Crews who maintain rooftop solar plants need a portable cleaning robot that drives over the modules and washes them with water. Today they walk the rows with long poles, which is slow, and on wet glass it is dangerous. Two people carry the robot onto a row; one then watches it from a safe place. It must clean in both directions without turning at the end of a row, and leave no marks of its own on the glass. It runs from its own rechargeable battery, trails a water hose, and must never drive off an edge. One stop button must cut the drives, hold the robot on the slope and shut off the water.

It works outdoors, in sun, grit and spray. Brushes and battery are changed on site with hand tools.

The maker is a small machine builder with sheet-metal, machining and assembly shops, and suppliers for castings, plastics, rubber, weldments, coatings and electronics.

| Need | Target or limit |
|---|---|
| Volume | 100 a year |
| Swept width | at least 900 mm |
| Plan size, without hose | at most 1,450 by 750 mm |
| Mass | at most 36 kg |
| Pull on one carry handle | 600 N |
| Travel speed | at least 20 m/min |
| Slope, trailing a hose that pulls 50 N | 20° dry, 15° wet |
| Snagged hose | 200 N without damage |
| Gaps between modules | up to 40 mm |
| Mean pressure under tracks or wheels, on the level | at most 30 kPa |
| Edges | seen before a track or wheel gets there, at any angle; stops on the glass |
| Run time | 2 h at a mean 250 W, from 24 V to suit the crews' chargers |
| Water | G1/2 hose connection, 4 bar, at most 9 l/min |
| Electrical boxes | IP65 |

# The design

**What the glass and the slope ask for**

I start with 32 kg, or 314 N. On 20° the weight pulls back with 314 × sin 20° = 107 N, and the hose adds 50 N. On wet glass at 15° the sum is 81 + 50 = 131 N.

Four wheels are the simple answer. At 30 kPa each needs 78.5 / 0.03 = 2,600 mm² of contact. A tyre 50 mm wide and 104 mm across would have to flatten over 52 mm, and so sink 7 mm. I take two toothed belts as tracks, each 50 mm wide with 175 mm between pulley centres. The cuts in the tread take 27% of the surface, which leaves 314 / (2 × 175 × 50 × 0.73) = 25 kPa.

Tracks outboard of the brushes would run on unswept glass. Between two brushes, whichever brush trails sweeps their marks, so the robot cleans both ways. The brush axes stand 400 mm apart. New 110 mm brushes then clear the belts by 5.5 mm.

Stock brush segments are 125 mm long. Seven give 875 mm, which is too little, so each brush has eight and sweeps 1,000 mm.

**Driving and holding**

Each track has a 60 W gear motor for 80 rpm and 5 N·m, 12 N·m at peak. Thirty teeth of 10 mm pitch make 300 mm a turn, or 24 m/min. The pitch radius is 47.7 mm, so the 20° climb takes (107 + 50) / 2 × 0.0477 = 3.7 N·m from each motor, before losses. The brake gives 0.5 N·m ahead of a 40:1 gearbox, nominally 20 N·m at the pulley against those 3.7 N·m, so the tracks don't turn without power.

The drive shaft runs in two 6001 bearings, one on each side of the pulley, which keep belt pull off the gearbox. At peak torque a key on the 12 mm shaft carries 12 / 0.006 = 2,000 N. The pulley's 40 mm key has 36 × 1.5 mm of straight flank and sees 37 MPa. The motor's 16 mm key sees 111 MPa, the highest in the line, which stainless steel, yielding at about 200 MPa, bears.

Three acetal rollers carry the lower run between the pulleys. I estimate that the weight acts 86 mm above the glass. On 20° that puts it 31 mm off the middle, and the hose, pulling about 160 mm up, adds 27 mm. The sum of 58 mm lies inside the pulley centres at 87.5 mm. Should a pulley come down over a 40 mm gap, its belt, 52 mm in radius, sinks 52 − √(52² − 20²) = 4 mm.

**Brushes that come out from below**

A motor inside the brush would need no belt, but its gearbox is 56 mm across and the hub 40 mm. A motor in line with the brush would stand at least 72 mm beyond the end cover and would have to move with the brush as it wears. I put both 100 W motors inside the near end plate and drive each brush 1:1 by a 15 mm belt, at 300 rpm and 2.5 N·m. At that torque the belt pulls 131 N.

The brush core is a 25 mm square aluminium tube with stainless stubs. Its self-aligning flange bearings are bolted through upright slots. A new brush presses its bristles 4 mm into the glass, and can go down 10 mm as it wears. Each motor sits on a slide that lets the belt slacken by 6 mm. The brush pulley has no flanges, so the slack belt slips off sideways. With its bearing bolts out, the brush drops through open notches in the end plates.

**Frame and skin for a hundred a year**

A welded frame would need a fixture and straightening. Two sawn 25 × 25 × 2 mm tubes, tied by 4 mm laser-cut end plates, need a drilling jig. The M8 screws go into milled plugs in the tube ends. If both handles pulled 600 N against a load in the middle, each tube would see 300 × 484 mm = 145 N·m at its deck-knob holes, or about 142 MPa. That is a harsh bound, and 6063-T6, with a yield strength of at least 170 MPa, takes it. The 25 mm handle tube, taken over the full 284 mm between its bolts, sees 42.6 N·m / 770 mm³ = 55 MPa.

Hood, covers and guards are laser-cut sheet with straight bends: no tools, but no double curves either. They are powder coated, except for the bare stainless guard frames and the anodised backing strips. Shafts are turned stainless steel. The box lids and handle feet have bosses, ribs and curves, and at this volume a mould isn't worth having, so they are printed in PA12 and painted. The two tubs are formed in ABS over raised tools, which asks for 3° of draft and round corners.

**Water and wires**

A closed-at-rest valve behind the G1/2 inlet feeds a tube outside each brush, with twelve nozzles of 0.5 mm bore. At 4 bar the jet can't exceed 28.3 m/s, so 24 nozzles pass at most 8.0 l/min. The small bores need the strainer in the inlet.

The battery is a bought pack of 24 V and 24 Ah, held to the deck by two knobs. A peg lets it in one way only. Stop drops a relay that feeds the contactor, brakes and valve. Nothing restarts until start is pressed.

Three sensors lead at each end, with one ahead of each track, and one more looks down outside each track. Their cables, and the motors', run to M12 sockets in the control tub, some of them held by clips or grommets, so the hood comes off with its box shut.

**Building it**

The battery tray is riveted between the tubes, then come plugs, end plates, spray bars, valve and guards. Each track is built aside and goes up from below on four screws. Motors, brushes and belts follow, then hood, leads, handles, end covers and battery. In service, two knobs free each end cover.

**Against the brief**

- Volume: met; the only forming tools are those for the tubs and a steel-rule die.
- Swept width: met, 1,000 mm.
- Plan size: met, 1,279 mm from knobs to hose coupling and 655 mm over the sensor shields.
- Mass: met by estimate, 32 kg; to be weighed.
- Handle pull: tubes hold; to be tested at the printed feet, where each takes 300 N at 55 mm from its bolt.
- Speed: met at rated motor speed, 24 m/min.
- Slope: to be tested. On wet glass I need a tread friction of 0.6, which gives 0.6 × 303 = 182 N against 131 N, less whatever weight the bristles carry. New brushes at full torque drag 2.5 / 0.051 = 49 N each. If both pull backwards, the 20° climb takes 6.1 N·m a track, above the continuous rating, and the wet climb slips. Their full bridges can reverse one, so the controller always turns the two brushes against each other, which cancels their drag while both press alike. If one is worn clear of the glass, the wet climb takes up to 131 + 49 = 180 N and leaves no grip to spare, so the controller must then limit the other brush's torque, and it has to be tested with unequal brushes too. How well the reversed one cleans has to be tested.
- Snagged hose: to be tested. At 200 N the load moves about 102 mm back, or 140 mm on 20°, past the rear pulleys, and the robot leans on its rear brush. The load on that brush, and on the hood at the hose eye, must be worked out first.
- Gaps: the tracks cross them with a 4 mm dip; whether the edge sensing can tell a gap from an edge is to be tested.
- Glass pressure: met as a mean, 25 kPa; under single rollers it is higher.
- Edges: a straight one is seen before a track gets there, at any angle; stopping is to be tested. Where the glass ends on one side only, ahead of one track, a side sensor alone would see that just 31 mm early. From full speed, downhill on wet 15°, stopping takes 25 mm before any delay. So the three leading sensors aren't kept together: one stands ahead of each track. It looks at the glass 325 mm from the robot's middle, and the belt's contact ends at 87.5 mm, so it sees such an end 238 mm early. That leaves 213 mm, or half a second at 24 m/min, for the delay.
- Run time: 576 Wh / 250 W = 2.3 h, met at that load until the pack ages below 87% of its capacity. Whether the crews' chargers suit its 29.4 V is to be asked. With all four motors at rated current, 18 A, it is 1.3 h.
- Water: met, at most 8.0 l/min.
- IP65: to be tested. One lock presses the whole control gasket, and I expect its squeeze to fall to about 24% at the least as the nylon creeps.
- Stop button: it cuts drives and water and sets the brakes; the hold on wet glass needs the same tread friction, so it is to be tested. It sits on the robot, so the buyer must say whether the watcher needs a remote one.
- Marks on the glass: to be tested with the black tread.
- Changes on site: met with hand tools; two knobs for the battery, and covers, two slide screws and four bolts for a brush.
- Sun and grit: not shown; heat in the closed boxes must be worked out, and roller wear tested.

design.py (build123d, millimetres) builds the pieces and their assembly, and ends with product, the parts list, where each made piece names the folder of its shop programs. Its other words: bodies: what moves as one, the first standing still; joins: how the copies of a body hold; joints: a tree, each at 0 in the pose drawn; stops: copies that meet at the end of a range; couples: gears, screws, belts and cables; rolls: how it runs on the floor; cables: drawn only; order: each copy with the way it comes from, and how far; show: about six seconds of the product at work; along: threaded on before the wire is fixed; yearly: how many are made in a year; spec: the ratings, loads, sizes and flows of such a product; drives: what moves each axis. Part 1 of 4:

FILE: design.py
"""Solar panel cleaning robot: two tracks under a long hood, and a roller brush ahead of them and behind."""

import math
from functools import cache

from build123d import *


# Hood and end covers. x is the way of travel; the sheets are drawn where they stand.
SKIN, SKIN_BEND = 1.5, 2
DECK_Z, DECK_X, SIDE_X, END_Y, SLOPE = 165, 159, 250, 620, 36
LIP, NOTCH_Y = 34, 551  # the shoulder's width between the end boxes, and where they begin
COVER_LOW, COVER_HIGH, COVER_DEEP = 19, 97, 68.5
KNOB_X, KNOB_Z, DECK_KNOB_Y = 157, 114, -23
POST_D = 12
EYE_X, EYE_HOLES, EYE_FOOT = 174, 32, 2  # the hose is tied to an eye on the rear shoulder, midway between the tracks

# Carry handles
HANDLE_Y, HANDLE_HIGH, HANDLE_D, HANDLE_WALL, GRIP_X, HANDLE_SOCKET = 507, 44, 25, 2, 87, 18
FOOT_LONG, FOOT_WIDE, FOOT_UPRIGHT, FOOT_SEAT, FOOT_COLLAR = 36, 26, 18, 14, 30
FOOT_SLEEVE = 11  # takes the bolt's preload

# Frame
TUBE, TUBE_WALL, TUBE_X = 25, 2, 142
TUBE_Z = DECK_Z - SKIN - TUBE / 2
TUBE_LOW = TUBE_Z - TUBE / 2
FRAME_Y, PLATE, PLATE_LOW = 546, 4, 24
PLUG, PLUG_LONG, PLUG_CROSS, PLUG_ROUND, PLUG_HEAD, PLUG_COLLAR = 20.4, 62, 53, 1.5, 24, 2
MEMBER_Y = FRAME_Y - PLUG_COLLAR
PLUG_SHIFT = (TUBE - 2 * TUBE_WALL - PLUG) / 2  # its screws draw it into the tube's upper inner corner
PLUG_X, PLUG_Z = TUBE_X - PLUG_SHIFT, TUBE_Z + PLUG_SHIFT
TRAY, TRAY_LOW, TRAY_LONG, TRAY_RIVETS = 2, 107, 290, (-130, -25, 130)

# Guards and skirts
RAIL_X, RAIL_Y, RAIL_TOP, RAIL_STEP, RAIL_LOW, RAIL_WALL, RAIL_ROUND = 283, 585, 69, 48, 36, 2, 12
STRIP_BACK, STRIP_WALL, SKIRT_LOW = 6, 1.5, 10
RIB, RIB_PITCH, END_RIB, END_RIB_Y, RIB_BEND = 15, 270, 18, 540, 5
GUARD, GUARD_TOP_X, GUARD_Y, BAR_LOW, BAR_TOP = 1, 158, 545, 49, 70
RIVET_Z, RIVET_HOLE, END_RIVET_Y, SHOULDER_RIVET_X = 59.5, 3.3, 538, 232
RAIL_RIVETS = (-534, -455, -RIB_PITCH, 0, RIB_PITCH, 455, 534)
INNER_RIBS = (-RIB_PITCH, 0, RIB_PITCH)
ROOT_X, TOP_RIVET_X, BACKING_HIGH, BACKING_TAB_X, TAB_RIVET_X = 131, 168, 17, 256, 265
BAR_X = RAIL_X - RAIL_WALL
BACKING_X = BAR_X - SKIN - GUARD

# Edge sensors; each looks down past the skirt. The rear guard and its three sensors repeat the front ones
SENSOR_X, SENSOR_Z, SENSOR_LEAN = 299, 72, 20
SENSOR_YS = (-327, -187, 327)  # the first and the last each lead a track
SENSOR_WAYS = (1, -1, -1)  # the end along y at which its plug sits
SENSOR_LONG, SENSOR_THICK, SENSOR_HIGH, SENSOR_HOLES, SENSOR_HOLE_DOWN = 60, 20, 41, 40, 10
SHIELD_LONG, SHIELD_HIGH, SHIELD_WALL_DOWN = 70, 52, 32
WEDGE_LONG, WEDGE_SCREWS = 84, 68
PLUG_OUT, PLUG_DOWN = 55, 17
CONDUIT_D, CONDUIT_PITCH, CONDUIT_YS = 13, 3.6, (-298, -252, 298)
CONDUIT_ARCH = [(284, 92.5), (262, 106), (229, 124), (207, 134.8), (189, 136.2), (178, 135)]  # x and z
SIDE_SENSOR_Y, SIDE_SENSOR_Z = 456, TUBE_Z - 5  # one more on each cross member looks down outside a track

# Tracks. Belt: 50 ATK10 K13, 650 long
GAUGE, AXLE_Z, TRACK_SPAN, TRACK_WIDE, TRACK_PITCH, TRACK_TEETH = 640, 52, 175, 50, 10, 30
PULLEY_D, TOOTH_DEEP, GROOVE_DEEP, GROOVE_FLOOR, GROOVE_ROUND, TOOTH_FLANK = 93.6, 2.5, 3, 5.2, 2.1, 25
GUIDE_WIDE, GUIDE_DEEP, DRIVE_WINDOWS, IDLER_WINDOWS = 14, 7.5, (20, 52), (15, 54)  # windows: their size and their circle
TRACK_PLATE, TRACK_GAP, TRACK_BEND, TAB_LONG, TAB_HOLE, TAB_X = 3, 58, 4, 30, 19, 145  # a key passes the belt to the screws at TAB_X
RIVET_NUT_HEAD = 1.5
TAB_TOP = TUBE_LOW - RIVET_NUT_HEAD
ROLLER_D, ROLLER_XS, ROLLER_LONG, ROLLER_BORE, ROLLER_GROOVE = 24, (36.5, 0, -36.5), 57, 10.2, 15  # on 20 degrees the weight still acts between the outer two
ROLLER_Z = AXLE_Z - PULLEY_D / 2 + TOOTH_DEEP + ROLLER_D / 2
AXLE_D, PILOT_D, PILOT_LONG, PILOT_PLAY = 10, 8, 2.6, 0.03  # the outer axles' pilots set the two plates to each other
SHAFT_D, BEARING_D, BEARING_WIDE, SLEEVE_D, SLEEVE_LONG, IDLER_RECESS = 12, 28, 8, 16, 7, 3.25  # bearing 6001
HOUSING_D, HOUSING_LONG, ADAPTER_LONG, SPIGOT_D, SPIGOT_LONG, SHOULDER_BORE = 56, 10, 50, 34, 2.5, 24.5
SPIGOT_FIT = SPIGOT_D - PILOT_PLAY
SOCKET_D, SOCKET_LONG, SOCKET_DEEP, SEAL_WIDE, SEAL_AT = 22, 36, 18, 7, 11
IDLER_AXLE_LONG, TENSION_OUT, BLOCK_X, BLOCK, BLOCK_LONG, BLOCK_HOLES = 90, 38, 122, 12, 32, 20
IDLER_IN, IDLER_OUT = 22, 5  # drawn in, the idler lets the belt's rib pass over both pulleys
KEY, KEY_DEEP, HUB_KEY_DEEP, PULLEY_KEY_LONG = 4, 2.5, 1.8, 40  # DIN 6885
TAB_YS = [side * (GAUGE / 2 + start + TAB_HOLE) for side in (1, -1) for start in (-TRACK_GAP / 2 - TRACK_PLATE, TRACK_GAP / 2)]

# Gear motors
GEARBOX_D, MOTOR_D, MOTOR_CIRCLE, BOSS_HIGH = 56, 52, 44, 4
TRACK_GEAR, TRACK_CAN, TRACK_BRAKE, TRACK_ENCODER, TRACK_BOSS, TRACK_SHAFT = 62, 80, 26, 18, 32, 24
BRUSH_GEAR, BRUSH_CAN, BRUSH_BOSS, BRUSH_SHAFT = 44, 98, 26, 44
MOTOR_HOLES = [(sx * MOTOR_CIRCLE / 2 / math.sqrt(2), sy * MOTOR_CIRCLE / 2 / math.sqrt(2)) for sx, sy in ((1, 1), (-1, 1), (-1, -1), (1, -1))]

# Brushes. Belt: HTD 5M, 15 wide, 400 long
BRUSH_X, BRUSH_D, BRUSH_LONG, SEGMENT, HUB_D, TUFTS, TUFT_RINGS = 200, 110, 1000, 125, 40, 12, 6
BRUSH_PRESS, BRUSH_DOWN = 4, 10  # at the upper ends of its slots a new brush bends its bristles so far on the glass; it is lowered as they wear
BRUSH_Z = BRUSH_D / 2 - BRUSH_PRESS
DISC_D, DISC, CORE_Y, CROSS_BOLT_Y, CROSS_HOLE = 56, 3, 518, 511, 5.3
CUSHION, DISC_Y = 5, CROSS_BOLT_Y - 8.5 / 2 - DISC  # the discs lie against the cross bolts' heads
STUB_D, STUB_SEAT, STUB_PLUG, STUB_COLLAR_D, STUB_COLLAR, IDLE_STUB, DRIVE_STUB = 15, 22, 40, 24, 3, 27, 68
STUB_PLUG_D, SEAT_DEEP = STUB_SEAT - 0.04, STUB_PLUG + 2  # bonded into the tube's reamed ends
STUB_KEY, STUB_KEY_DEEP, STUB_HUB_KEY_DEEP, BELT_KEY_LONG, BELT_KEY_Y = 5, 3, 2.3, 20, 574  # DIN 6885
UNIT_BOLTS, UNIT_LONG, UNIT_WIDE, UNIT_FOOT, UNIT_HIGH, UNIT_RING, UNIT_RING_D, UNIT_SCREW = 53, 67, 42, 6.5, 13, 20, 22, 16.5  # KFL002
BELT_SPAN, BELT_TEETH, BELT_PITCH, BELT_WIDE, BELT_TAKE_UP, BELT_SLACK = 140, 24, 5, 15, 2, 6
HTD_Y, HTD_OD, HTD_HUB_D, HTD_HUB, HTD_FLANGE_D, HTD_FLANGE, HTD_FACE = 586, 37.05, 27, 8, 42, 1.5, 17  # the hubs look outward; the bearing's bolts pass beside the pulley
SLIDE_LONG, SLIDE_HIGH, SLIDE_SCREWS, SLIDE_NOTCH = 92, 50, 72, 42  # each motor sits on a slide, whose screws lie clear of pulley and belt
MOTOR_X, MOTOR_Y = BRUSH_X - BELT_SPAN, FRAME_Y - PLATE
BELT_Y = HTD_Y - HTD_HUB - HTD_FLANGE - HTD_FACE / 2

# Water
SPRAY_X, SPRAY_Z, SPRAY_D, SPRAY_WALL, NOZZLE_PITCH, FEED_Y, FEED_LEAN = 265, 38, 16, 4, 84, 522, 30
SPRAY_FLATS, SPRAY_TENON = 13, 3.5  # the flats on a bar's ends sit in slots of the end plates, and aim the nozzles
NOZZLE_YS, NOZZLE_BORE, NOZZLE_LEAN = [(k - 5.5) * NOZZLE_PITCH for k in range(12)], 0.5, 35  # fans of 120 degrees, 105 wide where they meet the glass under a brush's nose
VALVE_Z, VALVE_LONG, VALVE_SCREWS, VALVE_BORE, VALVE_LIFT, TEE_OUT, HOSE_D = 72, 52, 32, 6, 7, 10, 6

# Control box
BOX_Y, BOX_WIDE, BOX_LONG, BOX_ROUND, BOX_TOP = -82, 228, 314, 8, 198.5
LEDGE_Z, LID_LOW, LID_THICK, LID_WALL, SPINE, LID_GAP, LID_HEEL = 174, 177, 3, 2.5, 11, 2, 5
HINGE_X, HINGE_Z, KNUCKLE, KNUCKLE_YS, PIN_D, PIN_LONG, PIN_BORE = -107, 193.5, 40, (-120, -40, 40, 120), 4, 300, 4.2
LID_OPEN, REST_LONG, REST_BACK = 120, 290, 6  # the open lid lies well past its balance, on a rest behind the spine
RECESS_LONG, RECESS_DEEP = 56, 9
LAMP_AT, ROCKER_AT, START_AT, STOP_AT, LOCK_AT, LEAD_AT = (-68, -174), (-10, -182), (45, -183), (-5, -117), (64, BOX_Y), (-62, 43)
RIM_WIDE, RIM_LONG, RIM_WALL, LID_GASKET, SQUEEZE, CAM_DOWN, CAM = 196, 288, 2.5, 8, 3.2, 16.2, 2
LID_RIB, LID_RIB_DEEP, LID_RIB_END, LID_RIB_KNEE, LID_RIB_TIP = 4, 40, 20, (42, 55), (88, 132)
LOCK_PAD, CATCH_RAMP, CATCH_BACK, CATCH_BACK_HIGH = 6, 4, 3.5, 12
TUB_WIDE, TUB_LONG, TUB_LOW, TUB_WALL, TUB_FLANGE, DRAFT = 189, 285, 108, 2.5, (216, 308), 3
END_SCREWS = [(x, side * 149.3) for side in (-1, 1) for x in (-80, 0, 80)]
BOX_SCREWS = END_SCREWS + [(102.5, side * 40) for side in (-1, 1)]  # two hold the frame down beside the lock's catch
LOW_ROW, HIGH_ROW = 128, 148
PORTS = {  # the M12 sockets in the tub's end walls, by x, z and end, so that the hood unplugs from the chassis
    "rear 1": (-68, LOW_ROW, 1), "rear 2": (-51, HIGH_ROW, 1), "rear 3": (-34, LOW_ROW, 1), "valve": (-17, HIGH_ROW, 1), "left side": (51, HIGH_ROW, 1),
    "right side": (-65, LOW_ROW, -1), "front 1": (-39, LOW_ROW, -1), "front 2": (-13, LOW_ROW, -1), "front 3": (13, LOW_ROW, -1),
    "right aux": (0, LOW_ROW, 1), "left aux": (17, HIGH_ROW, 1),
    "right track": (34, LOW_ROW, 1), "left track": (68, LOW_ROW, 1), "rear brush": (39, HIGH_ROW, -1), "front brush": (65, HIGH_ROW, -1),
}
PORT_THREAD, PORT_SEAL, PORT_FACE, PORT_TAIL, PORT_DEEP, LEAD_PLUG = 16, 1, 4, 15, 9, 45  # IEC 61076-2
VENT_X, VENT_HOLE, VENT_D = -26, 3, 12.7  # both boxes breathe through a membrane
BOARD_X, BOARD_WIDE, BOARD_LONG, BOARD_THICK, BOARD_STANDOFF = 16, 136, 170, 1.6, 10
BOARD_HOLES = [(sx * 63, y) for sx in (-1, 1) for y in (-80, 0, 80)]
BOARD_Z = TUB_LOW + TUB_WALL + BOARD_STANDOFF
CONTACTOR_AT, CONTACTOR_SCREWS = (-69, -62), 56
SOCKETS = {  # where the board's sockets stand: upright along its rear edge and within it, and lying at its two ends
    "battery": (-60, 56), "contactor": (-60, 30), "coil": (-62, 12), "switch": (-62, -14), "stop": (-62, -28), "lamp": (-62, -42), "start": (-62, -56),
    "rear 1": (-51, 85), "rear 2": (-39, 85), "rear 3": (-27, 85), "valve": (-16, 85), "right aux": (-1, 85), "left aux": (19, 85),
    "right track": (36, 85), "left track": (50, 85), "rear brush": (36, -85), "front brush": (50, -85),
    "front 1": (-51, -85), "front 2": (-39, -85), "front 3": (-27, -85), "left side": (-36, 60), "right side": (-38, -57),
}
PIN_PITCH = {"coil": 2.5, "switch": 3.96, "stop": 3, "lamp": 2, "start": 5.5}  # JST XH, JST VH, Micro-Fit, MicroClasp, Mini-Fit: none of these leads fits another's socket

# Battery case
CASE_Y, CASE_WIDE, CASE_LONG, CASE_ROUND, CASE_TOP, CASE_WALL = 280, 244, 320, 10, 190, 3
SOCKET_AT, STRAP_LONG, STRAP_WIDE, STRAP_HIGH = (-85, 174), 244, 24, 24
WELL_WIDE, WELL_LONG, WELL_FLANGE, CASE_RIM, CASE_GASKET, CASE_GASKET_WIDE, CASE_SQUEEZE, STUD_Y = 205, 281, (232, 308), 11, 5, 6, 1.5, 100
CASE_SCREWS = [(sx * x, sy * y) for sx in (1, -1) for sy in (1, -1) for x, y in ((112, 45), (112, 135), (40, 150))]
LUGS, LUG_WIDE, LUG_THICK, LUG_END = [(0, -178), (-22, 178)], 40, 5, 10  # two knobs screw the case down to the deck
PEG_AT, PEG_D, PEG_LONG = (10, 178), 7.1, 12  # turned round, the case stands with a lug on this peg in the deck

WELL_LOW, WELL_TOP = TRAY_LOW + TRAY, CASE_TOP - CASE_RIM
CELL_FLOOR = WELL_LOW + TUB_WALL
CELL_D, CELL_PITCH, CELLS, PACK_HIGH, NEST, PAD = 18.4, 19.5, (7, 8), 70, 8, 6
PACK_WIDE, PACK_LONG = [n * CELL_PITCH + 2.5 for n in CELLS]
BMS_X, BMS_SIZE, FUSE_X, FUSE_SIZE = 81, (10, 110, 55), -81, (10, 36, 40)

# Clips and grommets that keep the cables off the tracks and brushes
CABLE_YS, CLIP_Y, LOW_CLIP_Y, CLIP_HIGH = (-278, CONDUIT_YS[1], 278), -317, -180, 5  # the sensors' cables pass under the cross members inboard of the tracks
REAR_LANE, VALVE_LANE, TRAY_CLIP_Y, GROMMET_HOLE, GROMMET_ZS = -108, -118, 400, 12, (121, 126.5)
GROMMETS = [(-1, -y, z) for y, z in zip(CABLE_YS, GROMMET_ZS)] + [(1, CABLE_YS[2], GROMMET_ZS[0])]  # the tray's side, y and z

LOW, HIGH = (Align.CENTER, Align.CENTER, Align.MIN), (Align.CENTER, Align.CENTER, Align.MAX)
RIGHT, LEFT, FAR, NEAR, UP, DOWN = (1, 0, 0), (-1, 0, 0), (0, 1, 0), (0, -1, 0), (0, 0, 1), (0, 0, -1)


def sin(degrees):
    return math.sin(math.radians(degrees))


def cos(degrees):
    return math.cos(math.radians(degrees))


def tan(degrees):
    return math.tan(math.radians(degrees))


def plane(origin, z=UP, x=None):
    return Plane(origin, x_dir=x or (FAR if z[0] else RIGHT), z_dir=z)


def at(origin, z=UP, x=None):
    return plane(origin, z, x).location


def slope_z(x, under=0):
    """Height at x of the plane that lies so far under the hood's shoulder."""
    return DECK_Z - (x - DECK_X) * tan(SLOPE) - under / cos(SLOPE)


def slope_x(z, under=0):
    return DECK_X + (slope_z(DECK_X, under) - z) / tan(SLOPE)


def on_slope(x, y, under=0, side=1):
    """A plane on the shoulder, whose x runs down it."""
    return plane((side * x, y, slope_z(x, under)), (side * sin(SLOPE), 0, cos(SLOPE)), (side * cos(SLOPE), 0, -sin(SLOPE)))


def folded(points, thick, radius, on):
    """Section of a folded sheet: the points are the corners of one face, and the metal lies to their right."""
    corners = [Vector(*p) for p in points]
    ways = [(b - a).normalized() for a, b in zip(corners, corners[1:])]
    rights = [Vector(w.Y, -w.X) for w in ways]
    back = [p + (a + b) * (thick / (1 + a.dot(b))) for p, a, b in zip(corners, rights[:1] + rights, rights + rights[-1:])]
    with BuildSketch(on) as section:
        Polygon(*back, *corners[::-1], align=None)
        for k in range(1, len(corners) - 1):
            outer, inner = (corners[k], back[k]) if ways[k - 1].cross(ways[k]).Z < 0 else (back[k], corners[k])
            fillet(section.vertices().sort_by_distance(inner)[0], radius)
            fillet(section.vertices().sort_by_distance(outer)[0], radius + thick)
    return section.sketch


def half_section(points):
    """Section of a round piece about z, from (diameter, z) corners."""
    with BuildSketch(Plane.XZ) as section:
        Polygon(*[(d / 2, z) for d, z in points], align=None)
    return section.sketch


def rounded(on, wide, long, radius):
    with BuildSketch(on) as outline:
        RectangleRounded(wide, long, radius)
    return outline.sketch


def hexagon(flats, z=0):
    with BuildSketch(Plane.XY.offset(z)) as outline:
        RegularPolygon(flats / 2, 6, major_radius=False)
    return outline.sketch


# ---------------------------------------------------------------- hood, covers and handles


def make_hood():
    eave = slope_z(SIDE_X)
    with BuildPart() as hood:
        extrude(folded([(-SIDE_X, eave), (-DECK_X, DECK_Z), (DECK_X, DECK_Z), (SIDE_X, eave)], SKIN, SKIN_BEND, Plane.XZ), amount=END_Y, both=True)
        with BuildSketch(*[on_slope(DECK_X, 0, side=side) for side in (1, -1)]):  # the shoulders stop short over the guards
            with Locations((LIP, 0)):
                RectangleRounded(SIDE_X, 2 * NOTCH_Y, 1, align=(Align.MIN, Align.CENTER))
        extrude(amount=2 * SKIN, both=True, mode=Mode.SUBTRACT)
        with BuildSketch(Plane.XY.offset(DECK_Z)):
            with Locations((0, BOX_Y)):
                RectangleRounded(TUB_WIDE + 3, TUB_LONG + 3, 12)
                with Locations(*BOX_SCREWS):
                    Circle(4.5 / 2)
            with Locations((0, CASE_Y)):
                RectangleRounded(WELL_WIDE + 3, WELL_LONG + 3, 12)
            with GridLocations(2 * TUBE_X, 2 * HANDLE_Y, 2, 2):
                Circle(9 / 2)
            with Locations((TUBE_X, DECK_KNOB_Y), (-TUBE_X, DECK_KNOB_Y)):
                Circle(6 / 2)
            with Locations((0, CASE_Y)):
                with Locations(*LUGS):
                    Circle(CLINCH_NUTS[5][0] / 2)
                with Locations(PEG_AT):
                    Circle(PEG_D / 2)
        extrude(amount=-SKIN, mode=Mode.SUBTRACT)
        with Locations(*[on_slope(EYE_X, side * EYE_HOLES / 2, side=-1) for side in (1, -1)]):
            Cylinder(4.2 / 2, 10, mode=Mode.SUBTRACT)
    return hood.part


def make_hose_eye():
    """A strap eye with two holes."""
    with BuildPart() as eye:
        with BuildSketch():
            SlotCenterToCenter(EYE_HOLES, 12, rotation=90)
            with GridLocations(0, EYE_HOLES, 1, 2):
                Circle(4.2 / 2, mode=Mode.SUBTRACT)
        extrude(amount=EYE_FOOT)
        with BuildSketch(Plane.YZ):
            with Locations((0, 6)):
                SlotOverall(24, 21, rotation=90)
                SlotOverall(17, 14, rotation=90, mode=Mode.SUBTRACT)
            Rectangle(30, 30, align=(Align.CENTER, Align.MAX), mode=Mode.SUBTRACT)
        extrude(amount=3, both=True)
    return eye.part


def end_cover(inlet):
    edge, top = SIDE_X - SKIN - SKIN_BEND, DECK_Z - SKIN - 0.8
    shoulder = edge - (top - COVER_HIGH) / tan(SLOPE)
    with BuildPart() as cover:
        section = folded([(SIDE_X, COVER_DEEP), (SIDE_X, 0), (-SIDE_X, 0), (-SIDE_X, COVER_DEEP)], SKIN, SKIN_BEND, Plane.XY.offset(COVER_LOW))
        extrude(section, amount=COVER_HIGH - COVER_LOW, dir=UP)
        with BuildSketch(Plane.XZ):
            Polygon((-edge, COVER_HIGH), (edge, COVER_HIGH), (shoulder, top), (-shoulder, top), align=None)
        extrude(amount=SKIN, dir=FAR)
        with BuildSketch(Plane.XZ):
            with Locations((KNOB_X, KNOB_Z), (-KNOB_X, KNOB_Z)):
                Circle(6 / 2)
            if inlet:
                with Locations((0, VALVE_Z)):
                    Circle(34 / 2)  # for the hose coupling
        extrude(amount=SKIN, dir=FAR, mode=Mode.SUBTRACT)
    return cover.part


def make_belt_cover():
    return end_cover(False)


def make_valve_cover():
    return end_cover(True)


TAP_RUN_OUT = 3


def tapped_end(thread, deep):
    """A tapped hole as (diameter, depth) corners, from the drill's point to its mouth."""
    core, drilled = thread - 0.8, deep + TAP_RUN_OUT
    return [(0, drilled + core / 2 * tan(31)), (core, drilled), (core, deep), (thread, deep), (thread, 0)]


def tapped_rod(d, long, thread, deep):
    """A rod with a tapped hole in each end."""
    end = tapped_end(thread, deep) + [(d - 1, 0), (d, 0.5)]
    with BuildPart() as rod:
        revolve(half_section(end + [(dia, long - z) for dia, z in end[::-1]]), axis=Axis.Z)
    return rod.part


POST_LONG, POST_TAP = END_Y - SKIN - FRAME_Y - PLATE, 20


def make_cover_post():
    return tapped_rod(POST_D, POST_LONG, 5, POST_TAP)


def make_handle_foot():
    """The bolt stands on the origin, and the tube leaves toward -x."""
    heel, mouth = -4, GRIP_X - TUBE_X
    arm = [(heel, FOOT_UPRIGHT, 0, FOOT_LONG - 1, FOOT_WIDE, 5), (-13, 27.5, 16, 31, FOOT_WIDE, 7), (-23, 37, 40, 28, 27, 10), (-33, 43, 68, 28, 28, 12), (-43, HANDLE_HIGH, 90, 28.6, 28.6, 14)]
    with BuildPart() as foot:
        loft([rounded(plane((heel, 0, 0)), FOOT_LONG, FOOT_WIDE + 1, 5.5), rounded(plane((heel, 0, FOOT_UPRIGHT)), *arm[0][3:])])
        loft([rounded(plane((x, 0, z), (-sin(lean), 0, cos(lean)), (cos(lean), 0, sin(lean))), *size) for x, z, lean, *size in arm])
        with Locations(at((mouth, 0, HANDLE_HIGH), RIGHT)):
            Cylinder(FOOT_COLLAR / 2, 14, align=LOW)
        fillet(foot.edges().group_by(Axis.X)[0], 1.2)
        with Locations(at((mouth, 0, HANDLE_HIGH), RIGHT)):
            Cylinder(HANDLE_D / 2 + 0.1, HANDLE_SOCKET, align=LOW, mode=Mode.SUBTRACT)
        hollow = [rounded(plane((x, 0, z), (-sin(lean), 0, cos(lean)), (cos(lean), 0, sin(lean))), long - 7, wide - 7, radius - 3.5) for x, z, lean, long, wide, radius in arm[2:]]
        loft(hollow, mode=Mode.SUBTRACT)  # the arm is hollow behind the tube
        with BuildSketch(Plane.XY.offset(FOOT_SEAT)) as recess:
            with Locations((1, 0)):
                Rectangle(18, 16)
            fillet(recess.vertices().group_by(Axis.X)[0], 7.5)
            fillet(recess.vertices().group_by(Axis.X)[-1], 2)
        extrude(amount=HANDLE_HIGH, mode=Mode.SUBTRACT)
        Cylinder(FOOT_SLEEVE / 2 + 0.4, FOOT_SEAT, align=LOW, mode=Mode.SUBTRACT)
    return foot.part


HANDLE_LONG = 2 * (GRIP_X + HANDLE_SOCKET) - 0.6


def make_handle_tube():
    with BuildPart() as tube:
        with BuildSketch():
            Circle(HANDLE_D / 2)
            Circle(HANDLE_D / 2 - HANDLE_WALL, mode=Mode.SUBTRACT)
        extrude(amount=HANDLE_LONG / 2, both=True)
    return tube.part


# ---------------------------------------------------------------- frame

MEMBER_HOLES = [  # size, place and face; +x is outward, and one piece serves in front and behind
    *[(d, (0, side * y, 0), face) for side in (1, -1) for d, y, face in ((9, HANDLE_Y, UP), (6.6, DECK_KNOB_Y, UP), (7, DECK_KNOB_Y, DOWN), (6, FRAME_Y - PLUG_CROSS, LEFT))],
    *[(4.1, (0, side * (CASE_Y + y), 0), LEFT) for side in (1, -1) for y in TRAY_RIVETS],
    *[(4.1, (0, y, 0), DOWN) for y in INNER_RIBS], *[(9, (TAB_X - TUBE_X, y, 0), DOWN) for y in TAB_YS],
    *[(6, (0, SIDE_SENSOR_Y + side * SENSOR_HOLES / 2, SIDE_SENSOR_Z - TUBE_Z), LEFT) for side in (1, -1)],
]


def square_tube():
    with BuildSketch(Plane.XZ) as section:
        Rectangle(TUBE, TUBE)
        Rectangle(TUBE - 2 * TUBE_WALL, TUBE - 2 * TUBE_WALL, mode=Mode.SUBTRACT)
    return section.sketch


def make_cross_member():
    with BuildPart() as member:
        extrude(square_tube(), amount=MEMBER_Y, both=True)
        for d, spot, face in MEMBER_HOLES:
            with Locations(at(spot, face)):
                Cylinder(d / 2, TUBE, align=LOW, mode=Mode.SUBTRACT)
    return member.part


PLUG_TAP, PLUG_DRILL, PLUG_LEAD = 18, 23, 1


def make_tube_plug():
    """Takes the end plate's screw along x, the handle's bolt along z, and its own screw along y. Its collar stops on the tube's end."""
    with BuildPart() as plug:
        extrude(rounded(Plane.YZ, PLUG, PLUG, PLUG_ROUND), amount=PLUG_LONG)
        chamfer(plug.edges().group_by(Axis.X)[-1], PLUG_LEAD)
        extrude(rounded(Plane.YZ, PLUG_HEAD, PLUG_HEAD, PLUG_ROUND), amount=PLUG_COLLAR)
        with Locations(at((0, 0, 0), RIGHT)):
            Cylinder(8 / 2, PLUG_TAP, align=LOW, mode=Mode.SUBTRACT)
            Cylinder(6.8 / 2, PLUG_DRILL, align=LOW, mode=Mode.SUBTRACT)
        with Locations((FRAME_Y - HANDLE_Y, 0, 0)):
            Cylinder(8 / 2, PLUG, mode=Mode.SUBTRACT)
        with Locations(at((PLUG_CROSS, 0, 0), FAR)):
            Cylinder(5 / 2, PLUG, mode=Mode.SUBTRACT)
    return plug.part


def end_plate(motors):
    """Its x and y are the robot's x and z, seen from outside."""
    edge, ledge, top, under = BAR_X - SKIN - 0.5, TUBE_LOW - SKIN - 0.5, DECK_Z - SKIN - 0.5, 2 * SKIN + 0.5
    half = [(edge, PLATE_LOW), (edge, slope_z(edge, under)), (slope_x(ledge, under), ledge), (TUBE_X + 13, ledge), (TUBE_X + 13, top)]
    shift, travel = (BELT_SLACK - BELT_TAKE_UP) / 2, BELT_SLACK + BELT_TAKE_UP
    notches = [(BRUSH_X, 20, BRUSH_Z + 10, 8), (SPRAY_X, SPRAY_FLATS + 0.4, SPRAY_Z + SPRAY_D / 2 + 0.1, 2)]  # x, width, top and corner
    notches += [(MOTOR_X + shift, SLIDE_NOTCH + travel, BRUSH_Z + SLIDE_NOTCH / 2, 4)] * motors
    with BuildPart() as plate:
        with BuildSketch() as outline:
            Polygon(*half, *[(-x, z) for x, z in half[::-1]], align=None)
            fillet(outline.vertices(), RIB_BEND)
            for x, wide, high, corner in notches:  # brushes, spray bars and motors go in from below
                with Locations((x, high), (-x, high)):
                    RectangleRounded(wide, BRUSH_D, corner, align=(Align.CENTER, Align.MAX), mode=Mode.SUBTRACT)
            fillet([v for v in outline.vertices().group_by(Axis.Y)[0] if abs(v.X) < edge - RIB_BEND - 1], 2)
            with Locations((0, 124)):
                RectangleRounded(220, 44, 12, mode=Mode.SUBTRACT)
            for side in (1, -1):
                with Locations((side * BRUSH_X, BRUSH_Z - BRUSH_DOWN / 2)):
                    with GridLocations(UNIT_BOLTS, 0, 2, 1):
                        SlotOverall(BRUSH_DOWN + 6.2, 6.6, rotation=90, mode=Mode.SUBTRACT)
                with Locations((side * TUBE_X, PLUG_Z)):  # sets the plate's height, and leaves the frame's width free
                    SlotOverall(10, 8.4, mode=Mode.SUBTRACT)
                for d, x, z in ((5.5, KNOB_X, KNOB_Z), (4.2, TAB_RIVET_X, RIVET_Z)):
                    with Locations((side * x, z)):
                        Circle(d / 2, mode=Mode.SUBTRACT)
            if motors:
                with Locations((MOTOR_X + shift, BRUSH_Z), (-MOTOR_X - shift, BRUSH_Z)):  # slots to tighten and to slacken the belts
                    with GridLocations(SLIDE_SCREWS, 0, 2, 1):
                        SlotCenterToCenter(travel, 6.6, mode=Mode.SUBTRACT)
            else:
                with Locations((0, VALVE_Z)):
                    SlotOverall(48, 17, mode=Mode.SUBTRACT)  # the valve comes out with its tee on
                    with GridLocations(0, VALVE_SCREWS, 1, 2):
                        Circle(5.5 / 2, mode=Mode.SUBTRACT)
        extrude(amount=PLATE)
    return plate.part


def make_motor_end_plate():
    return end_plate(True)


def make_valve_end_plate():
    return end_plate(False)


def make_motor_slide():
    with BuildPart() as slide:
        with BuildSketch():
            RectangleRounded(SLIDE_LONG, SLIDE_HIGH, 8)
            Circle(BRUSH_BOSS / 2 + 0.15, mode=Mode.SUBTRACT)
            with Locations(*MOTOR_HOLES):
                Circle(5.5 / 2, mode=Mode.SUBTRACT)
            with GridLocations(SLIDE_SCREWS, 0, 2, 1):
                Circle(CLINCH_NUTS[6][0] / 2, mode=Mode.SUBTRACT)
        extrude(amount=PLATE)
    return slide.part


def make_battery_tray():
    side, top = TUBE_X - TUBE / 2, TUBE_Z + 10
    with BuildPart() as tray:
        extrude(folded([(side, top), (side, TRAY_LOW), (-side, TRAY_LOW), (-side, top)], TRAY, TRAY, Plane.XZ), amount=TRAY_LONG / 2, both=True)
        with BuildSketch(Plane.XY.offset(TRAY_LOW)):
            with GridLocations(104, 130, 2, 2):
                RectangleRounded(60, 90, 10)  # drains
        extrude(amount=TRAY, mode=Mode.SUBTRACT)
        with Locations(*[at((0, y, TUBE_Z), RIGHT) for y in TRAY_RIVETS]):
            Cylinder(4.1 / 2, 2 * TUBE_X, mode=Mode.SUBTRACT)
        with Locations(*[at((way * side, y - CASE_Y, z), RIGHT) for way, y, z in GROMMETS]):
            Cylinder(GROMMET_HOLE / 2, 10, mode=Mode.SUBTRACT)
    return tray.part


# ---------------------------------------------------------------- guards and edge sensors

RIB_RIVETS = [(TOP_RIVET_X, y) for y in (-END_RIVET_Y, *INNER_RIBS, END_RIVET_Y)]
RAIL_HOLES, BACKING_HOLES = [  # the wedges' screw heads pass through backing strip and sheet, and bear on the frame
    [(RIVET_HOLE, y) for y in RAIL_RIVETS] + [(d, y + side * WEDGE_SCREWS / 2) for y in SENSOR_YS for side in (-1, 1)] for d in (4.5, 9)
]


def guard_line(start, under, low):
    """Level under the cross member, down the slope, and upright behind the rail."""
    level, upright = TUBE_LOW + SKIN - under, BAR_X + SKIN - under
    return [(start, level), (slope_x(level, under), level), (upright, slope_z(upright, under)), (upright, low)]


def guard_holes(row, coat=0):
    """The rivet and screw holes that the frame and its sheet share, wider by what a coat takes."""
    with BuildPart() as holes:
        for d, y in row:
            with Locations(at((BAR_X, y, RIVET_Z), RIGHT)):
                Cylinder((d + coat) / 2, 10)
        with Locations(*[(x, y, TUBE_LOW) for x, y in RIB_RIVETS], *[on_slope(SHOULDER_RIVET_X, side * END_RIVET_Y, SKIN) for side in (1, -1)]):
            Cylinder((RIVET_HOLE + coat) / 2, 10)
    return holes.part


def make_guard_frame():
    """Five ribs and the bar that joins them."""
    end = END_RIB_Y + END_RIB / 2
    edges = [END_RIB - end, *[y + side * RIB / 2 for y in INNER_RIBS for side in (-1, 1)], end - END_RIB]
    with BuildPart() as frame:
        extrude(folded(guard_line(ROOT_X, SKIN, BAR_LOW), SKIN, RIB_BEND, Plane.XZ), amount=end, both=True)
        with BuildSketch(Plane.XY.offset(BAR_TOP)):
            for near, far in zip(edges[::2], edges[1::2]):
                with Locations((0, near)):
                    Rectangle(RAIL_X, far - near, align=Align.MIN)
            with GridLocations(0, 2 * END_RIB_Y, 1, 2):
                Rectangle(2 * GUARD_TOP_X, 2 * END_RIB)
            with Locations(*[(TUBE_X, y) for y in INNER_RIBS]):
                Circle(4.1 / 2)
        extrude(amount=DECK_Z, mode=Mode.SUBTRACT)
        add(guard_holes(RAIL_HOLES), mode=Mode.SUBTRACT)
    return frame.part


def make_guard_sheet():
    """Its two folds keep it clear of the bristles between the ribs."""
    notch = CONDUIT_D + 4
    with BuildPart() as sheet:
        extrude(folded(guard_line(GUARD_TOP_X, 2 * SKIN, RIVET_Z - BACKING_HIGH / 2), GUARD, RIB_BEND - GUARD, Plane.XZ), amount=GUARD_Y, both=True)
        with Locations(*[(GUARD_TOP_X, y, TUBE_LOW) for y in CONDUIT_YS]):  # notches for the conduits
            Box(80, notch, 20, mode=Mode.SUBTRACT)
        with BuildSketch(*[on_slope(194, y, 2 * SKIN) for y in CONDUIT_YS]):
            SlotCenterToCenter(22, notch)
        extrude(amount=2 * GUARD, both=True, mode=Mode.SUBTRACT)
        add(guard_holes(BACKING_HOLES, 0.2), mode=Mode.SUBTRACT)
    return sheet.part


def make_backing_strip():
    """Backs the sheet's lower edge, and ties the guard to both end plates."""
    line = [(BACKING_TAB_X, FRAME_Y), (BACKING_X, FRAME_Y), (BACKING_X, -FRAME_Y), (BACKING_TAB_X, -FRAME_Y)]
    with BuildPart() as strip:
        extrude(folded(line, SKIN, SKIN, Plane.XY.offset(RIVET_Z)), amount=BACKING_HIGH / 2, both=True)
        for d, y in BACKING_HOLES:
            with Locations(at((BACKING_X, y, RIVET_Z), RIGHT)):
                Cylinder(d / 2, 10, mode=Mode.SUBTRACT)
        with Locations(at((TAB_RIVET_X, 0, RIVET_Z), FAR)):
            Cylinder(4.1 / 2, 2 * END_Y, mode=Mode.SUBTRACT)
    return strip.part


# The h section of a strip brush holder, from the back of its flange.
CHANNEL, CHANNEL_TOP, CHANNEL_LIP = STRIP_BACK + 2 * STRIP_WALL, RAIL_STEP - RAIL_WALL, RAIL_LOW + STRIP_WALL
RAIL_SECTION = [(0, RAIL_TOP), (0, RAIL_LOW), (STRIP_WALL + 1, RAIL_LOW), (STRIP_WALL + 1, CHANNEL_LIP), (STRIP_WALL, CHANNEL_LIP), (STRIP_WALL, CHANNEL_TOP),
                (CHANNEL - STRIP_WALL, CHANNEL_TOP), (CHANNEL - STRIP_WALL, CHANNEL_LIP), (CHANNEL - STRIP_WALL - 1, CHANNEL_LIP), (CHANNEL - STRIP_WALL - 1, RAIL_LOW),
                (CHANNEL, RAIL_LOW), (CHANNEL, RAIL_STEP), (RAIL_WALL, RAIL_STEP), (RAIL_WALL, RAIL_TOP)]


def make_skirt_rail():
    with BuildPart() as rail:
        with BuildSketch(Plane.XZ):
            Polygon(*RAIL_SECTION, align=None)
        extrude(amount=RAIL_Y, both=True)
        fillet(rail.edges().filter_by(Axis.X).group_by(Axis.Z)[-1], RAIL_ROUND)
        for d, y in RAIL_HOLES:
            with Locations(at((0, y, RIVET_Z), RIGHT)):
                Cylinder(d / 2, 10, mode=Mode.SUBTRACT)
    return rail.part


def make_strip_brush():
    half = [(3.5, SKIRT_LOW), (1.8, RAIL_LOW), (1.8, CHANNEL_LIP), (STRIP_BACK / 2, CHANNEL_LIP), (STRIP_BACK / 2, CHANNEL_TOP)]
    with BuildPart() as skirt:
        with BuildSketch(Plane.XZ):
            Polygon(*half, *[(-x, z) for x, z in half[::-1]], align=None)
        extrude(amount=RAIL_Y, both=True)
    return skirt.part


def sensor_plane(y):
    """Origin at the middle of the shields' upper edges; x points out through the sensor."""
    return plane((SENSOR_X, y, SENSOR_Z), (-sin(SENSOR_LEAN), 0, cos(SENSOR_LEAN)), (cos(SENSOR_LEAN), 0, sin(SENSOR_LEAN)))


SHIELD_X = SENSOR_THICK / 2 + SKIN
SENSOR_SCREWS = [(side * SENSOR_HOLES / 2, -SENSOR_HOLE_DOWN) for side in (-1, 1)]


def make_sensor_shield():
    """A side and an end wall; two of them close round the sensor."""
    end = SHIELD_LONG / 2
    with BuildPart() as shield:
        section = folded([(SHIELD_X, end), (SHIELD_X, -end), (0.5 - SENSOR_THICK / 2, -end)], SKIN, SKIN, Plane.XY.offset(-SHIELD_HIGH))
        extrude(section, amount=SHIELD_HIGH - SHIELD_WALL_DOWN, dir=UP)
        with BuildSketch(Plane.YZ.offset(SHIELD_X)) as side:
            Rectangle(SHIELD_LONG, SHIELD_WALL_DOWN, align=(Align.CENTER, Align.MAX))
            fillet(side.vertices().group_by(Axis.Y)[-1], 5)
            with Locations((-end, -SHIELD_WALL_DOWN)):
                Rectangle(8, SKIN, align=(Align.CENTER, Align.MIN), mode=Mode.SUBTRACT)  # bend relief
            with Locations(*SENSOR_SCREWS):
                Circle(4.5 / 2, mode=Mode.SUBTRACT)
        extrude(amount=SKIN, dir=LEFT)
    return shield.part


def make_sensor_wedge():
    """Leans the sensor out from the rail; drawn at the front rail's middle."""
    lean, low = sensor_plane(0), RAIL_STEP + 0.5
    back = lean.from_local_coords((-SHIELD_X, 0, 0))
    face = lambda z: back.X + (back.Z - z) * tan(SENSOR_LEAN)
    with BuildPart() as wedge:
        with BuildSketch(Plane.XZ):
            Polygon((RAIL_X, low), (face(low), low), (face(RAIL_TOP), RAIL_TOP), (RAIL_X, RAIL_TOP), align=None)
        extrude(amount=WEDGE_LONG / 2, both=True)
        with BuildSketch(Plane.YZ) as front:
            with Locations((0, RAIL_TOP)):
                Rectangle(WEDGE_LONG, RAIL_TOP, align=(Align.CENTER, Align.MAX))
            fillet(front.vertices().group_by(Axis.Y)[-1], 7)
        extrude(amount=SENSOR_X, mode=Mode.INTERSECT)
        with Locations(*[lean.location * at((-SHIELD_X, y, z), RIGHT) for y, z in SENSOR_SCREWS]):  # inserts M4
            Cylinder(5 / 2, 12, align=HIGH, mode=Mode.SUBTRACT)
        with Locations(*[at((RAIL_X, side * WEDGE_SCREWS / 2, RIVET_Z), RIGHT) for side in (-1, 1)]):
            Cylinder(5 / 2, 6.3, align=LOW, mode=Mode.SUBTRACT)
    return wedge.part


def make_edge_sensor():
    """Its window looks down, its M12 plug points to +y."""
    with BuildPart() as sensor:
        with Locations((0, 0, -1)):
            Box(SENSOR_THICK, SENSOR_LONG, SENSOR_HIGH - 1, align=HIGH)
        chamfer(sensor.edges().filter_by(Axis.X).group_by(Axis.Z)[-1], 5)
        with Locations(*[at((0, y, z), RIGHT) for y, z in SENSOR_SCREWS]):
            Cylinder(4.3 / 2, SENSOR_THICK, mode=Mode.SUBTRACT)
        with Locations(at((0, SENSOR_LONG / 2, -PLUG_DOWN), FAR)):
            Cylinder(12 / 2, 12, align=LOW)
        with BuildSketch(plane((0, -SENSOR_LONG / 2, -20), NEAR)):  # the sunk field of the setting knobs
            SlotOverall(24, 13, rotation=90)
        extrude(amount=-1, mode=Mode.SUBTRACT)
        with Locations((0, 2, -1)):
            Box(16, 36, 1, mode=Mode.SUBTRACT)
    return sensor.part


def make_sensor_window():
    """The window and the two setting knobs."""
    with BuildPart() as window:
        extrude(rounded(Plane.XY.offset(-SENSOR_HIGH), 15, 44, 4), amount=-1)
        with Locations(*[at((0, 1 - SENSOR_LONG / 2, z), NEAR) for z in (-14.5, -25.5)]):
            Cylinder(4.7, 2, align=LOW)
            with Locations((0, 0, 2)):
                Box(6, 1, 1.6, mode=Mode.SUBTRACT)
    return window.part


def make_plug_nut():
    with BuildPart() as nut:
        revolve(half_section([(0, 9), (12, 9), (12, 0), (14, 0), (15, 0.5), (15, 10.5), (14, 11), (0, 11)]), axis=Axis.Z)
        with PolarLocations(7.6, 18):
            Box(0.8, 0.8, 8, align=LOW, mode=Mode.SUBTRACT)
    return nut.part


CONDUIT_DOWN, CUFF = 3, 6


def make_side_plug():
    """A straight M12 plug with its nut."""
    with BuildPart() as plug:
        add(make_plug_nut())
        revolve(half_section([(0, 11), (14, 11), (14, 30), (9, LEAD_PLUG - 2), (0, LEAD_PLUG - 2)]), axis=Axis.Z)
    return plug.part


def make_sensor_plug():
    """The angled body of an M12 plug with its conduit socket, where it sits on the sensor."""
    with BuildPart() as plug:
        with Locations((0, PLUG_OUT, -PLUG_DOWN - 8)):
            Cylinder(8.5, PLUG_DOWN + 8 + CUFF - CONDUIT_DOWN, align=LOW)
        fillet(plug.edges().group_by(Axis.Z)[0], 6)
        with Locations(at((0, SENSOR_LONG / 2 + 14, -PLUG_DOWN), FAR)):
            Cylinder(6.5, PLUG_OUT - SENSOR_LONG / 2 - 14, align=LOW)
        with Locations((0, PLUG_OUT, -CONDUIT_DOWN)):
            Cylinder(CONDUIT_D / 2, CUFF, align=LOW, mode=Mode.SUBTRACT)
    return plug.part


def conduit_path(k):
    """From the plug of the front sensor k over the guard to its notch."""
    lean = sensor_plane(SENSOR_YS[k])
    start = lean.from_local_coords((0, SENSOR_WAYS[k] * PLUG_OUT, CUFF + 1 - CONDUIT_DOWN))
    shares = (0.15, 0.45, 0.8, 0.97, 1, 1)
    points = [(x, start.Y + (CONDUIT_YS[k] - start.Y) * share, z) for (x, z), share in zip(CONDUIT_ARCH, shares)]
    return Edge.make_spline([start, *points], tangents=[lean.z_dir, Vector(-1, 0, -0.1).normalized()])


def conduit(k):
    path = conduit_path(k)
    steps = 2 * round(path.length / CONDUIT_PITCH)
    stations = [Plane(path @ (n / steps), x_dir=Vector(FAR).cross(path % (n / steps)), z_dir=path % (n / steps)) for n in range(steps + 1)]
    stations.insert(0, stations[0].offset(-CUFF - 1))
    with BuildPart() as tube:
        for n, station in enumerate(stations):
            with BuildSketch(station):
                Circle(CONDUIT_D / 2 - (1 if n and n % 2 == 0 else 0))
        loft(ruled=True)
        for station in (stations[0].offset(-0.5), *stations[1:-2:4], stations[-1].offset(0.5)):
            with BuildSketch(station):
                Circle(CONDUIT_D / 2 - 2.2)
        loft(ruled=True, mode=Mode.SUBTRACT)
    return tube.part


def make_outer_conduit():
    return conduit(0)


def make_middle_conduit():
    return conduit(1)


def make_far_conduit():
    return conduit(2)


# ---------------------------------------------------------------- tracks

EAR_IN, EAR_OUT = TUBE_X - 11, TUBE_X + 13
AXLES = [(x, ROLLER_Z) for x in ROLLER_XS]
PILOTS = AXLES[::2]


def track_plate(bore, pilot):
    """The drive is at +x, the idler's slot at -x; its two tabs are screwed under the cross members from below."""
    root, top, low = TAB_TOP - TRACK_PLATE - TRACK_BEND, 103, 12
    half = [(118, low), (136, 32), (136, 75), (EAR_OUT, 100), (EAR_OUT, root), (EAR_IN, root), (EAR_IN, top)]
    with BuildPart() as plate:
        with BuildSketch(Plane.XZ) as outline:
            Polygon(*half, *[(-x, z) for x, z in half[::-1]], align=None)
            fillet([v for v in outline.vertices() if v.Y < root - 1], 3)
            with Locations((TRACK_SPAN / 2, AXLE_Z)):
                Circle(bore / 2, mode=Mode.SUBTRACT)
                with Locations(*MOTOR_HOLES):
                    Circle(5.5 / 2, mode=Mode.SUBTRACT)
            with Locations(((IDLER_IN - IDLER_OUT - TRACK_SPAN) / 2, AXLE_Z)):
                SlotCenterToCenter(IDLER_IN + IDLER_OUT, SHAFT_D + 0.3, mode=Mode.SUBTRACT)
            with Locations(*PILOTS):
                Circle(pilot / 2, mode=Mode.SUBTRACT)
            with Locations(AXLES[1]):
                Circle(PILOT_D / 2 + 0.2, mode=Mode.SUBTRACT)
            with Locations(*[(-BLOCK_X, AXLE_Z + side * BLOCK_HOLES / 2) for side in (1, -1)]):
                Circle(5.5 / 2, mode=Mode.SUBTRACT)
            with Locations((35, 70), (-35, 70)):
                Circle(17, mode=Mode.SUBTRACT)
        extrude(amount=TRACK_PLATE, dir=FAR)
        for start in (EAR_IN, -EAR_OUT):
            tab = folded([(0, root - 1), (0, TAB_TOP), (TAB_LONG, TAB_TOP)], TRACK_PLATE, TRACK_BEND, Plane.YZ.offset(start))
            extrude(tab, amount=EAR_OUT - EAR_IN, dir=RIGHT)
        with Locations((TAB_X, TAB_HOLE, TAB_TOP), (-TAB_X, TAB_HOLE, TAB_TOP)):
            Cylinder(7 / 2, 10, mode=Mode.SUBTRACT)
    return plate.part


def make_track_plate():
    return track_plate(SPIGOT_D, PILOT_D)


def pulley_teeth():
    """The outline of an AT10 pulley."""
    floor, half = PULLEY_D / 2 - GROOVE_DEEP, GROOVE_FLOOR / 2
    mouth = half + 2 * GROOVE_DEEP * tan(TOOTH_FLANK)
    with BuildSketch() as groove:
        Polygon((floor, half), (floor, -half), (floor + 2 * GROOVE_DEEP, -mouth), (floor + 2 * GROOVE_DEEP, mouth), align=None)
        fillet(groove.vertices().group_by(Axis.X)[0], GROOVE_ROUND)
    with BuildSketch() as teeth:
        Circle(PULLEY_D / 2)
        with PolarLocations(0, TRACK_TEETH, 90):
            add(groove.sketch, mode=Mode.SUBTRACT)
    return teeth.sketch


def track_pulley(window, circle):
    """Teeth on both sides of the groove in which the belt's rib runs."""
    floor = PULLEY_D - 2 * GUIDE_DEEP
    with BuildPart() as pulley:
        extrude(pulley_teeth(), amount=TRACK_WIDE / 2, both=True)
        revolve(half_section([(floor, -GUIDE_WIDE / 2), (PULLEY_D + 2, -GUIDE_WIDE / 2), (PULLEY_D + 2, GUIDE_WIDE / 2), (floor, GUIDE_WIDE / 2)]), axis=Axis.Z, mode=Mode.SUBTRACT)
        with PolarLocations(circle / 2, 6, 30):
            Cylinder(window / 2, TRACK_WIDE, mode=Mode.SUBTRACT)
    return pulley.part

def mouth(d, z, way, size=0.5):
    """The lead-in of a bore that opens at z toward way."""
    return half_section([(0, z), (d + 2 * size, z), (d, z - way * size), (0, z - way * size)])


def make_drive_pulley():
    with BuildPart() as pulley:
        add(track_pulley(*DRIVE_WINDOWS))
        Cylinder(SHAFT_D / 2, TRACK_WIDE, mode=Mode.SUBTRACT)
        for way in (1, -1):
            revolve(mouth(SHAFT_D, way * TRACK_WIDE / 2, way), axis=Axis.Z, mode=Mode.SUBTRACT)
        Box(SHAFT_D / 2 + HUB_KEY_DEEP, KEY, TRACK_WIDE, align=(Align.MIN, Align.CENTER, Align.CENTER), mode=Mode.SUBTRACT)
    return pulley.part


IDLER_BORE, IDLER_PRESS, IDLER_SEAT = 24, BEARING_D - 0.15, TRACK_WIDE / 2 - IDLER_RECESS - BEARING_WIDE


def make_idler_pulley():
    with BuildPart() as pulley:
        add(track_pulley(*IDLER_WINDOWS))
        Cylinder(IDLER_BORE / 2, TRACK_WIDE, mode=Mode.SUBTRACT)
        for way in (1, -1):
            with Locations(at((0, 0, way * IDLER_SEAT), (0, 0, way))):
                Cylinder(IDLER_PRESS / 2, TRACK_WIDE, align=LOW, mode=Mode.SUBTRACT)
            revolve(mouth(IDLER_PRESS, way * TRACK_WIDE / 2, way), axis=Axis.Z, mode=Mode.SUBTRACT)
    return pulley.part


def along_belt(s, radius, pitch_radius, span):
    """The point s along a belt on two equal pulleys, clockwise from the top of the one at -x, at that radius."""
    half = span + math.pi * pitch_radius
    side, s = (1, s) if s < half else (-1, s - half)
    if s < span:
        return side * (s - span / 2), side * radius
    turn = (s - span) / pitch_radius
    return side * (span / 2 + radius * math.sin(turn)), side * radius * math.cos(turn)


def belt_section(teeth, pitch, span, land, back, tooth):
    """A toothed belt seen along its pulleys; tooth is half a tooth's outline, as (along, depth)."""
    pitch_radius = teeth * pitch / (2 * math.pi)
    outline = [(-u, deep) for u, deep in tooth[::-1]] + tooth
    with BuildSketch() as section:
        SlotCenterToCenter(span, 2 * back)
        Polygon(*[along_belt((k + 0.5) * pitch + u, land - deep, pitch_radius, span) for k in range(teeth + round(2 * span / pitch)) for u, deep in outline][::-1], align=None, mode=Mode.SUBTRACT)
    return section.sketch


def make_track_belt():
    pitch_radius, land = TRACK_TEETH * TRACK_PITCH / (2 * math.pi), PULLEY_D / 2
    cut = ((-1.5, 1), (-1, -2), (1, -2), (1.5, 1))
    with BuildPart() as belt:
        extrude(belt_section(TRACK_TEETH, TRACK_PITCH, TRACK_SPAN, land, AXLE_Z, [(2.5, TOOTH_DEEP), (3.7, 0)]), amount=TRACK_WIDE / 2, both=True)
        with BuildSketch():  # the guide rib
            SlotCenterToCenter(TRACK_SPAN, 2 * land + 1)
            SlotCenterToCenter(TRACK_SPAN, 2 * (land - GUIDE_DEEP + 1), mode=Mode.SUBTRACT)
        extrude(amount=GUIDE_WIDE / 2 - 0.5, both=True)
        with BuildSketch():  # the tread
            for k in range(TRACK_TEETH + round(2 * TRACK_SPAN / TRACK_PITCH)):
                Polygon(*[along_belt((k + 0.5) * TRACK_PITCH + u, AXLE_Z + h, pitch_radius, TRACK_SPAN) for u, h in cut], align=None)
        extrude(amount=TRACK_WIDE / 2, both=True, mode=Mode.SUBTRACT)
    return belt.part


def make_support_roller():
    end, side = ROLLER_LONG / 2, GUIDE_WIDE / 2
    half = [(ROLLER_BORE, end - 0.5), (ROLLER_BORE + 1, end), (ROLLER_D - 2, end), (ROLLER_D, end - 1), (ROLLER_D, side), (ROLLER_GROOVE, side)]
    with BuildPart() as roller:
        revolve(half_section(half + [(d, -z) for d, z in half[::-1]]), axis=Axis.Z)
    return roller.part


AXLE_TAP, AXLE_END, PILOT_FIT = 13, TRACK_GAP / 2 + PILOT_LONG, PILOT_D - PILOT_PLAY
AXLE_OUTLINE = [(PILOT_FIT - 0.6, AXLE_END), (PILOT_FIT, AXLE_END - 0.3), (PILOT_FIT, TRACK_GAP / 2), (AXLE_D, TRACK_GAP / 2)]


def make_roller_axle():
    """Its shoulders space the two plates, and its pilots enter them."""
    half = [(d, AXLE_END - z) for d, z in tapped_end(5, AXLE_TAP)] + AXLE_OUTLINE
    with BuildPart() as axle:
        revolve(half_section(half + [(d, -z) for d, z in half[::-1]]), axis=Axis.Z)
    return axle.part


def make_idler_axle():
    with BuildPart() as axle:
        Cylinder(SHAFT_D / 2, IDLER_AXLE_LONG)
        chamfer(axle.edges().filter_by(GeomType.CIRCLE), 0.5)
        with Locations(*[at((0, 0, side * TENSION_OUT), RIGHT) for side in (1, -1)]):
            Cylinder(5 / 2, SHAFT_D + 1, mode=Mode.SUBTRACT)  # M5, for the tension screws
    return axle.part


SLEEVE_BORE, SLEEVE_LEAD = SHAFT_D + 0.2, 0.3


def make_sleeve():
    with BuildPart() as sleeve:
        Cylinder(SLEEVE_D / 2, SLEEVE_LONG, align=LOW)
        Cylinder(SLEEVE_BORE / 2, SLEEVE_LONG, align=LOW, mode=Mode.SUBTRACT)
        for z, way in ((0, -1), (SLEEVE_LONG, 1)):
            revolve(mouth(SLEEVE_BORE, z, way, SLEEVE_LEAD), axis=Axis.Z, mode=Mode.SUBTRACT)
    return sleeve.part


def make_tension_block():
    """Lies on the plate with z = 0; the tension screw passes along y."""
    with BuildPart() as block:
        Box(BLOCK_LONG, BLOCK, BLOCK, align=LOW)
        with GridLocations(BLOCK_HOLES, 0, 2, 1):
            Cylinder(5 / 2, BLOCK, align=LOW, mode=Mode.SUBTRACT)
        with Locations(at((0, 0, BLOCK / 2), FAR)):
            Cylinder(5.5 / 2, BLOCK, mode=Mode.SUBTRACT)
    return block.part


def housing(long, bore, hole):
    """Sits on a track plate at z = 0, centred by its spigot; bore runs from the open end down to the bearing's seat."""
    outside = [(SHOULDER_BORE, -SPIGOT_LONG), (SPIGOT_FIT - 1, -SPIGOT_LONG), (SPIGOT_FIT, 0.5 - SPIGOT_LONG), (SPIGOT_FIT, 0), (HOUSING_D, 0), (HOUSING_D, long - 1), (HOUSING_D - 2, long)]
    with BuildPart() as part:
        revolve(half_section(outside + bore + [(SHOULDER_BORE, 0)]), axis=Axis.Z)
        with Locations(*MOTOR_HOLES):
            Cylinder(hole / 2, long, align=LOW, mode=Mode.SUBTRACT)
    return part.part


HOUSING_BORE = [(BEARING_D + 1, HOUSING_LONG), (BEARING_D, HOUSING_LONG - 0.5), (BEARING_D, 0)]
ADAPTER_BORE = [(TRACK_BOSS + 2, ADAPTER_LONG), (TRACK_BOSS, ADAPTER_LONG - 1), (TRACK_BOSS, SEAL_AT), (BEARING_D + 1, SEAL_AT), (BEARING_D, SEAL_AT - 0.5), (BEARING_D, 0)]


def make_bearing_housing():
    return housing(HOUSING_LONG, HOUSING_BORE, 5)


def make_motor_adapter():
    return housing(ADAPTER_LONG, ADAPTER_BORE, 5.5)


# The drive shaft's z = 0 is the middle of the track.
PLATE_OUT = TRACK_GAP / 2 + TRACK_PLATE
SHAFT_SHOULDER = PLATE_OUT + BEARING_WIDE
SHAFT_START, SHAFT_END, CLIP_AT = -SHAFT_SHOULDER - 1 - SOCKET_LONG, SHAFT_SHOULDER + 4, SHAFT_SHOULDER + 0.5
CLIP_GROOVE, CLIP_SLOT = 11.5, 1.1  # DIN 471
SOCKET_DRILLED, RUN_OUT_D, RUN_OUT_AT = SOCKET_DEEP + 5, 5, SHAFT_START + SOCKET_DEEP + 1
SHAFT_OUTLINE = [(SOCKET_D - 1, SHAFT_START), (SOCKET_D, SHAFT_START + 0.5), (SOCKET_D, -SHAFT_SHOULDER - 2), (SOCKET_D - 2, -SHAFT_SHOULDER - 1), (SLEEVE_D, -SHAFT_SHOULDER - 1),
                 (SLEEVE_D, -SHAFT_SHOULDER), (SHAFT_D, -SHAFT_SHOULDER), (SHAFT_D, SHAFT_END - 0.5), (SHAFT_D - 1, SHAFT_END)]


def keyway(radius, wide, deep, long, z):
    """The floor of a keyway on the +x side of a shaft along z."""
    with BuildSketch(plane((radius - deep, 0, z), RIGHT, UP)) as slot:
        SlotOverall(long, wide)
    return slot.sketch


def make_drive_shaft():
    socket = [(0, SHAFT_START + SOCKET_DRILLED), (SHAFT_D, SHAFT_START + SOCKET_DRILLED), (SHAFT_D, SHAFT_START + 0.5), (SHAFT_D + 1, SHAFT_START)]
    with BuildPart() as shaft:
        revolve(half_section(socket + SHAFT_OUTLINE + [(0, SHAFT_END)]), axis=Axis.Z)
        revolve(half_section([(CLIP_GROOVE, CLIP_AT), (SLEEVE_D, CLIP_AT), (SLEEVE_D, CLIP_AT + CLIP_SLOT), (CLIP_GROOVE, CLIP_AT + CLIP_SLOT)]), axis=Axis.Z, mode=Mode.SUBTRACT)
        extrude(keyway(SHAFT_D / 2, KEY, KEY_DEEP, PULLEY_KEY_LONG, 0), amount=KEY, mode=Mode.SUBTRACT)
        with Locations((0, 0, SHAFT_START)):
            Box(SHAFT_D / 2 + HUB_KEY_DEEP, KEY, SOCKET_DEEP, align=(Align.MIN, Align.CENTER, Align.MIN), mode=Mode.SUBTRACT)
        with Locations(at((0, 0, RUN_OUT_AT), RIGHT)):  # the slotting tool runs out into this hole
            Cylinder(RUN_OUT_D / 2, SOCKET_D, align=LOW, mode=Mode.SUBTRACT)
    return shaft.part


# ---------------------------------------------------------------- gear motors; the gearbox's face is z = 0

TRACK_KEY_LONG, TRACK_KEY_AT = 16, 14.5
TRACK_POWER_AT, TRACK_SIGNAL_AT = TRACK_GEAR + TRACK_CAN - 12, TRACK_GEAR + TRACK_CAN + TRACK_BRAKE + TRACK_ENCODER / 2
OUTLET = MOTOR_D / 2 + 8


def gearbox(long, boss):
    with BuildPart() as box:
        Cylinder(GEARBOX_D / 2, long, align=HIGH)
        chamfer(box.edges().filter_by(GeomType.CIRCLE), 0.4)
        Cylinder(boss / 2 - 0.025, BOSS_HIGH, align=LOW)
        with Locations(*MOTOR_HOLES):
            Cylinder(5 / 2, 10, align=HIGH, mode=Mode.SUBTRACT)
        Cylinder(SHAFT_D / 2 + 0.1, 20, mode=Mode.SUBTRACT)
    return box.part


def motor_shaft(long, key_long, key_at):
    with BuildPart() as shaft:
        revolve(half_section([(0, -10), (SHAFT_D - 0.03, -10), (SHAFT_D - 0.03, long - 0.4), (SHAFT_D - 0.8, long), (0, long)]), axis=Axis.Z)
        extrude(keyway(SHAFT_D / 2, KEY, KEY_DEEP, key_long, key_at), amount=KEY, mode=Mode.SUBTRACT)
    return shaft.part
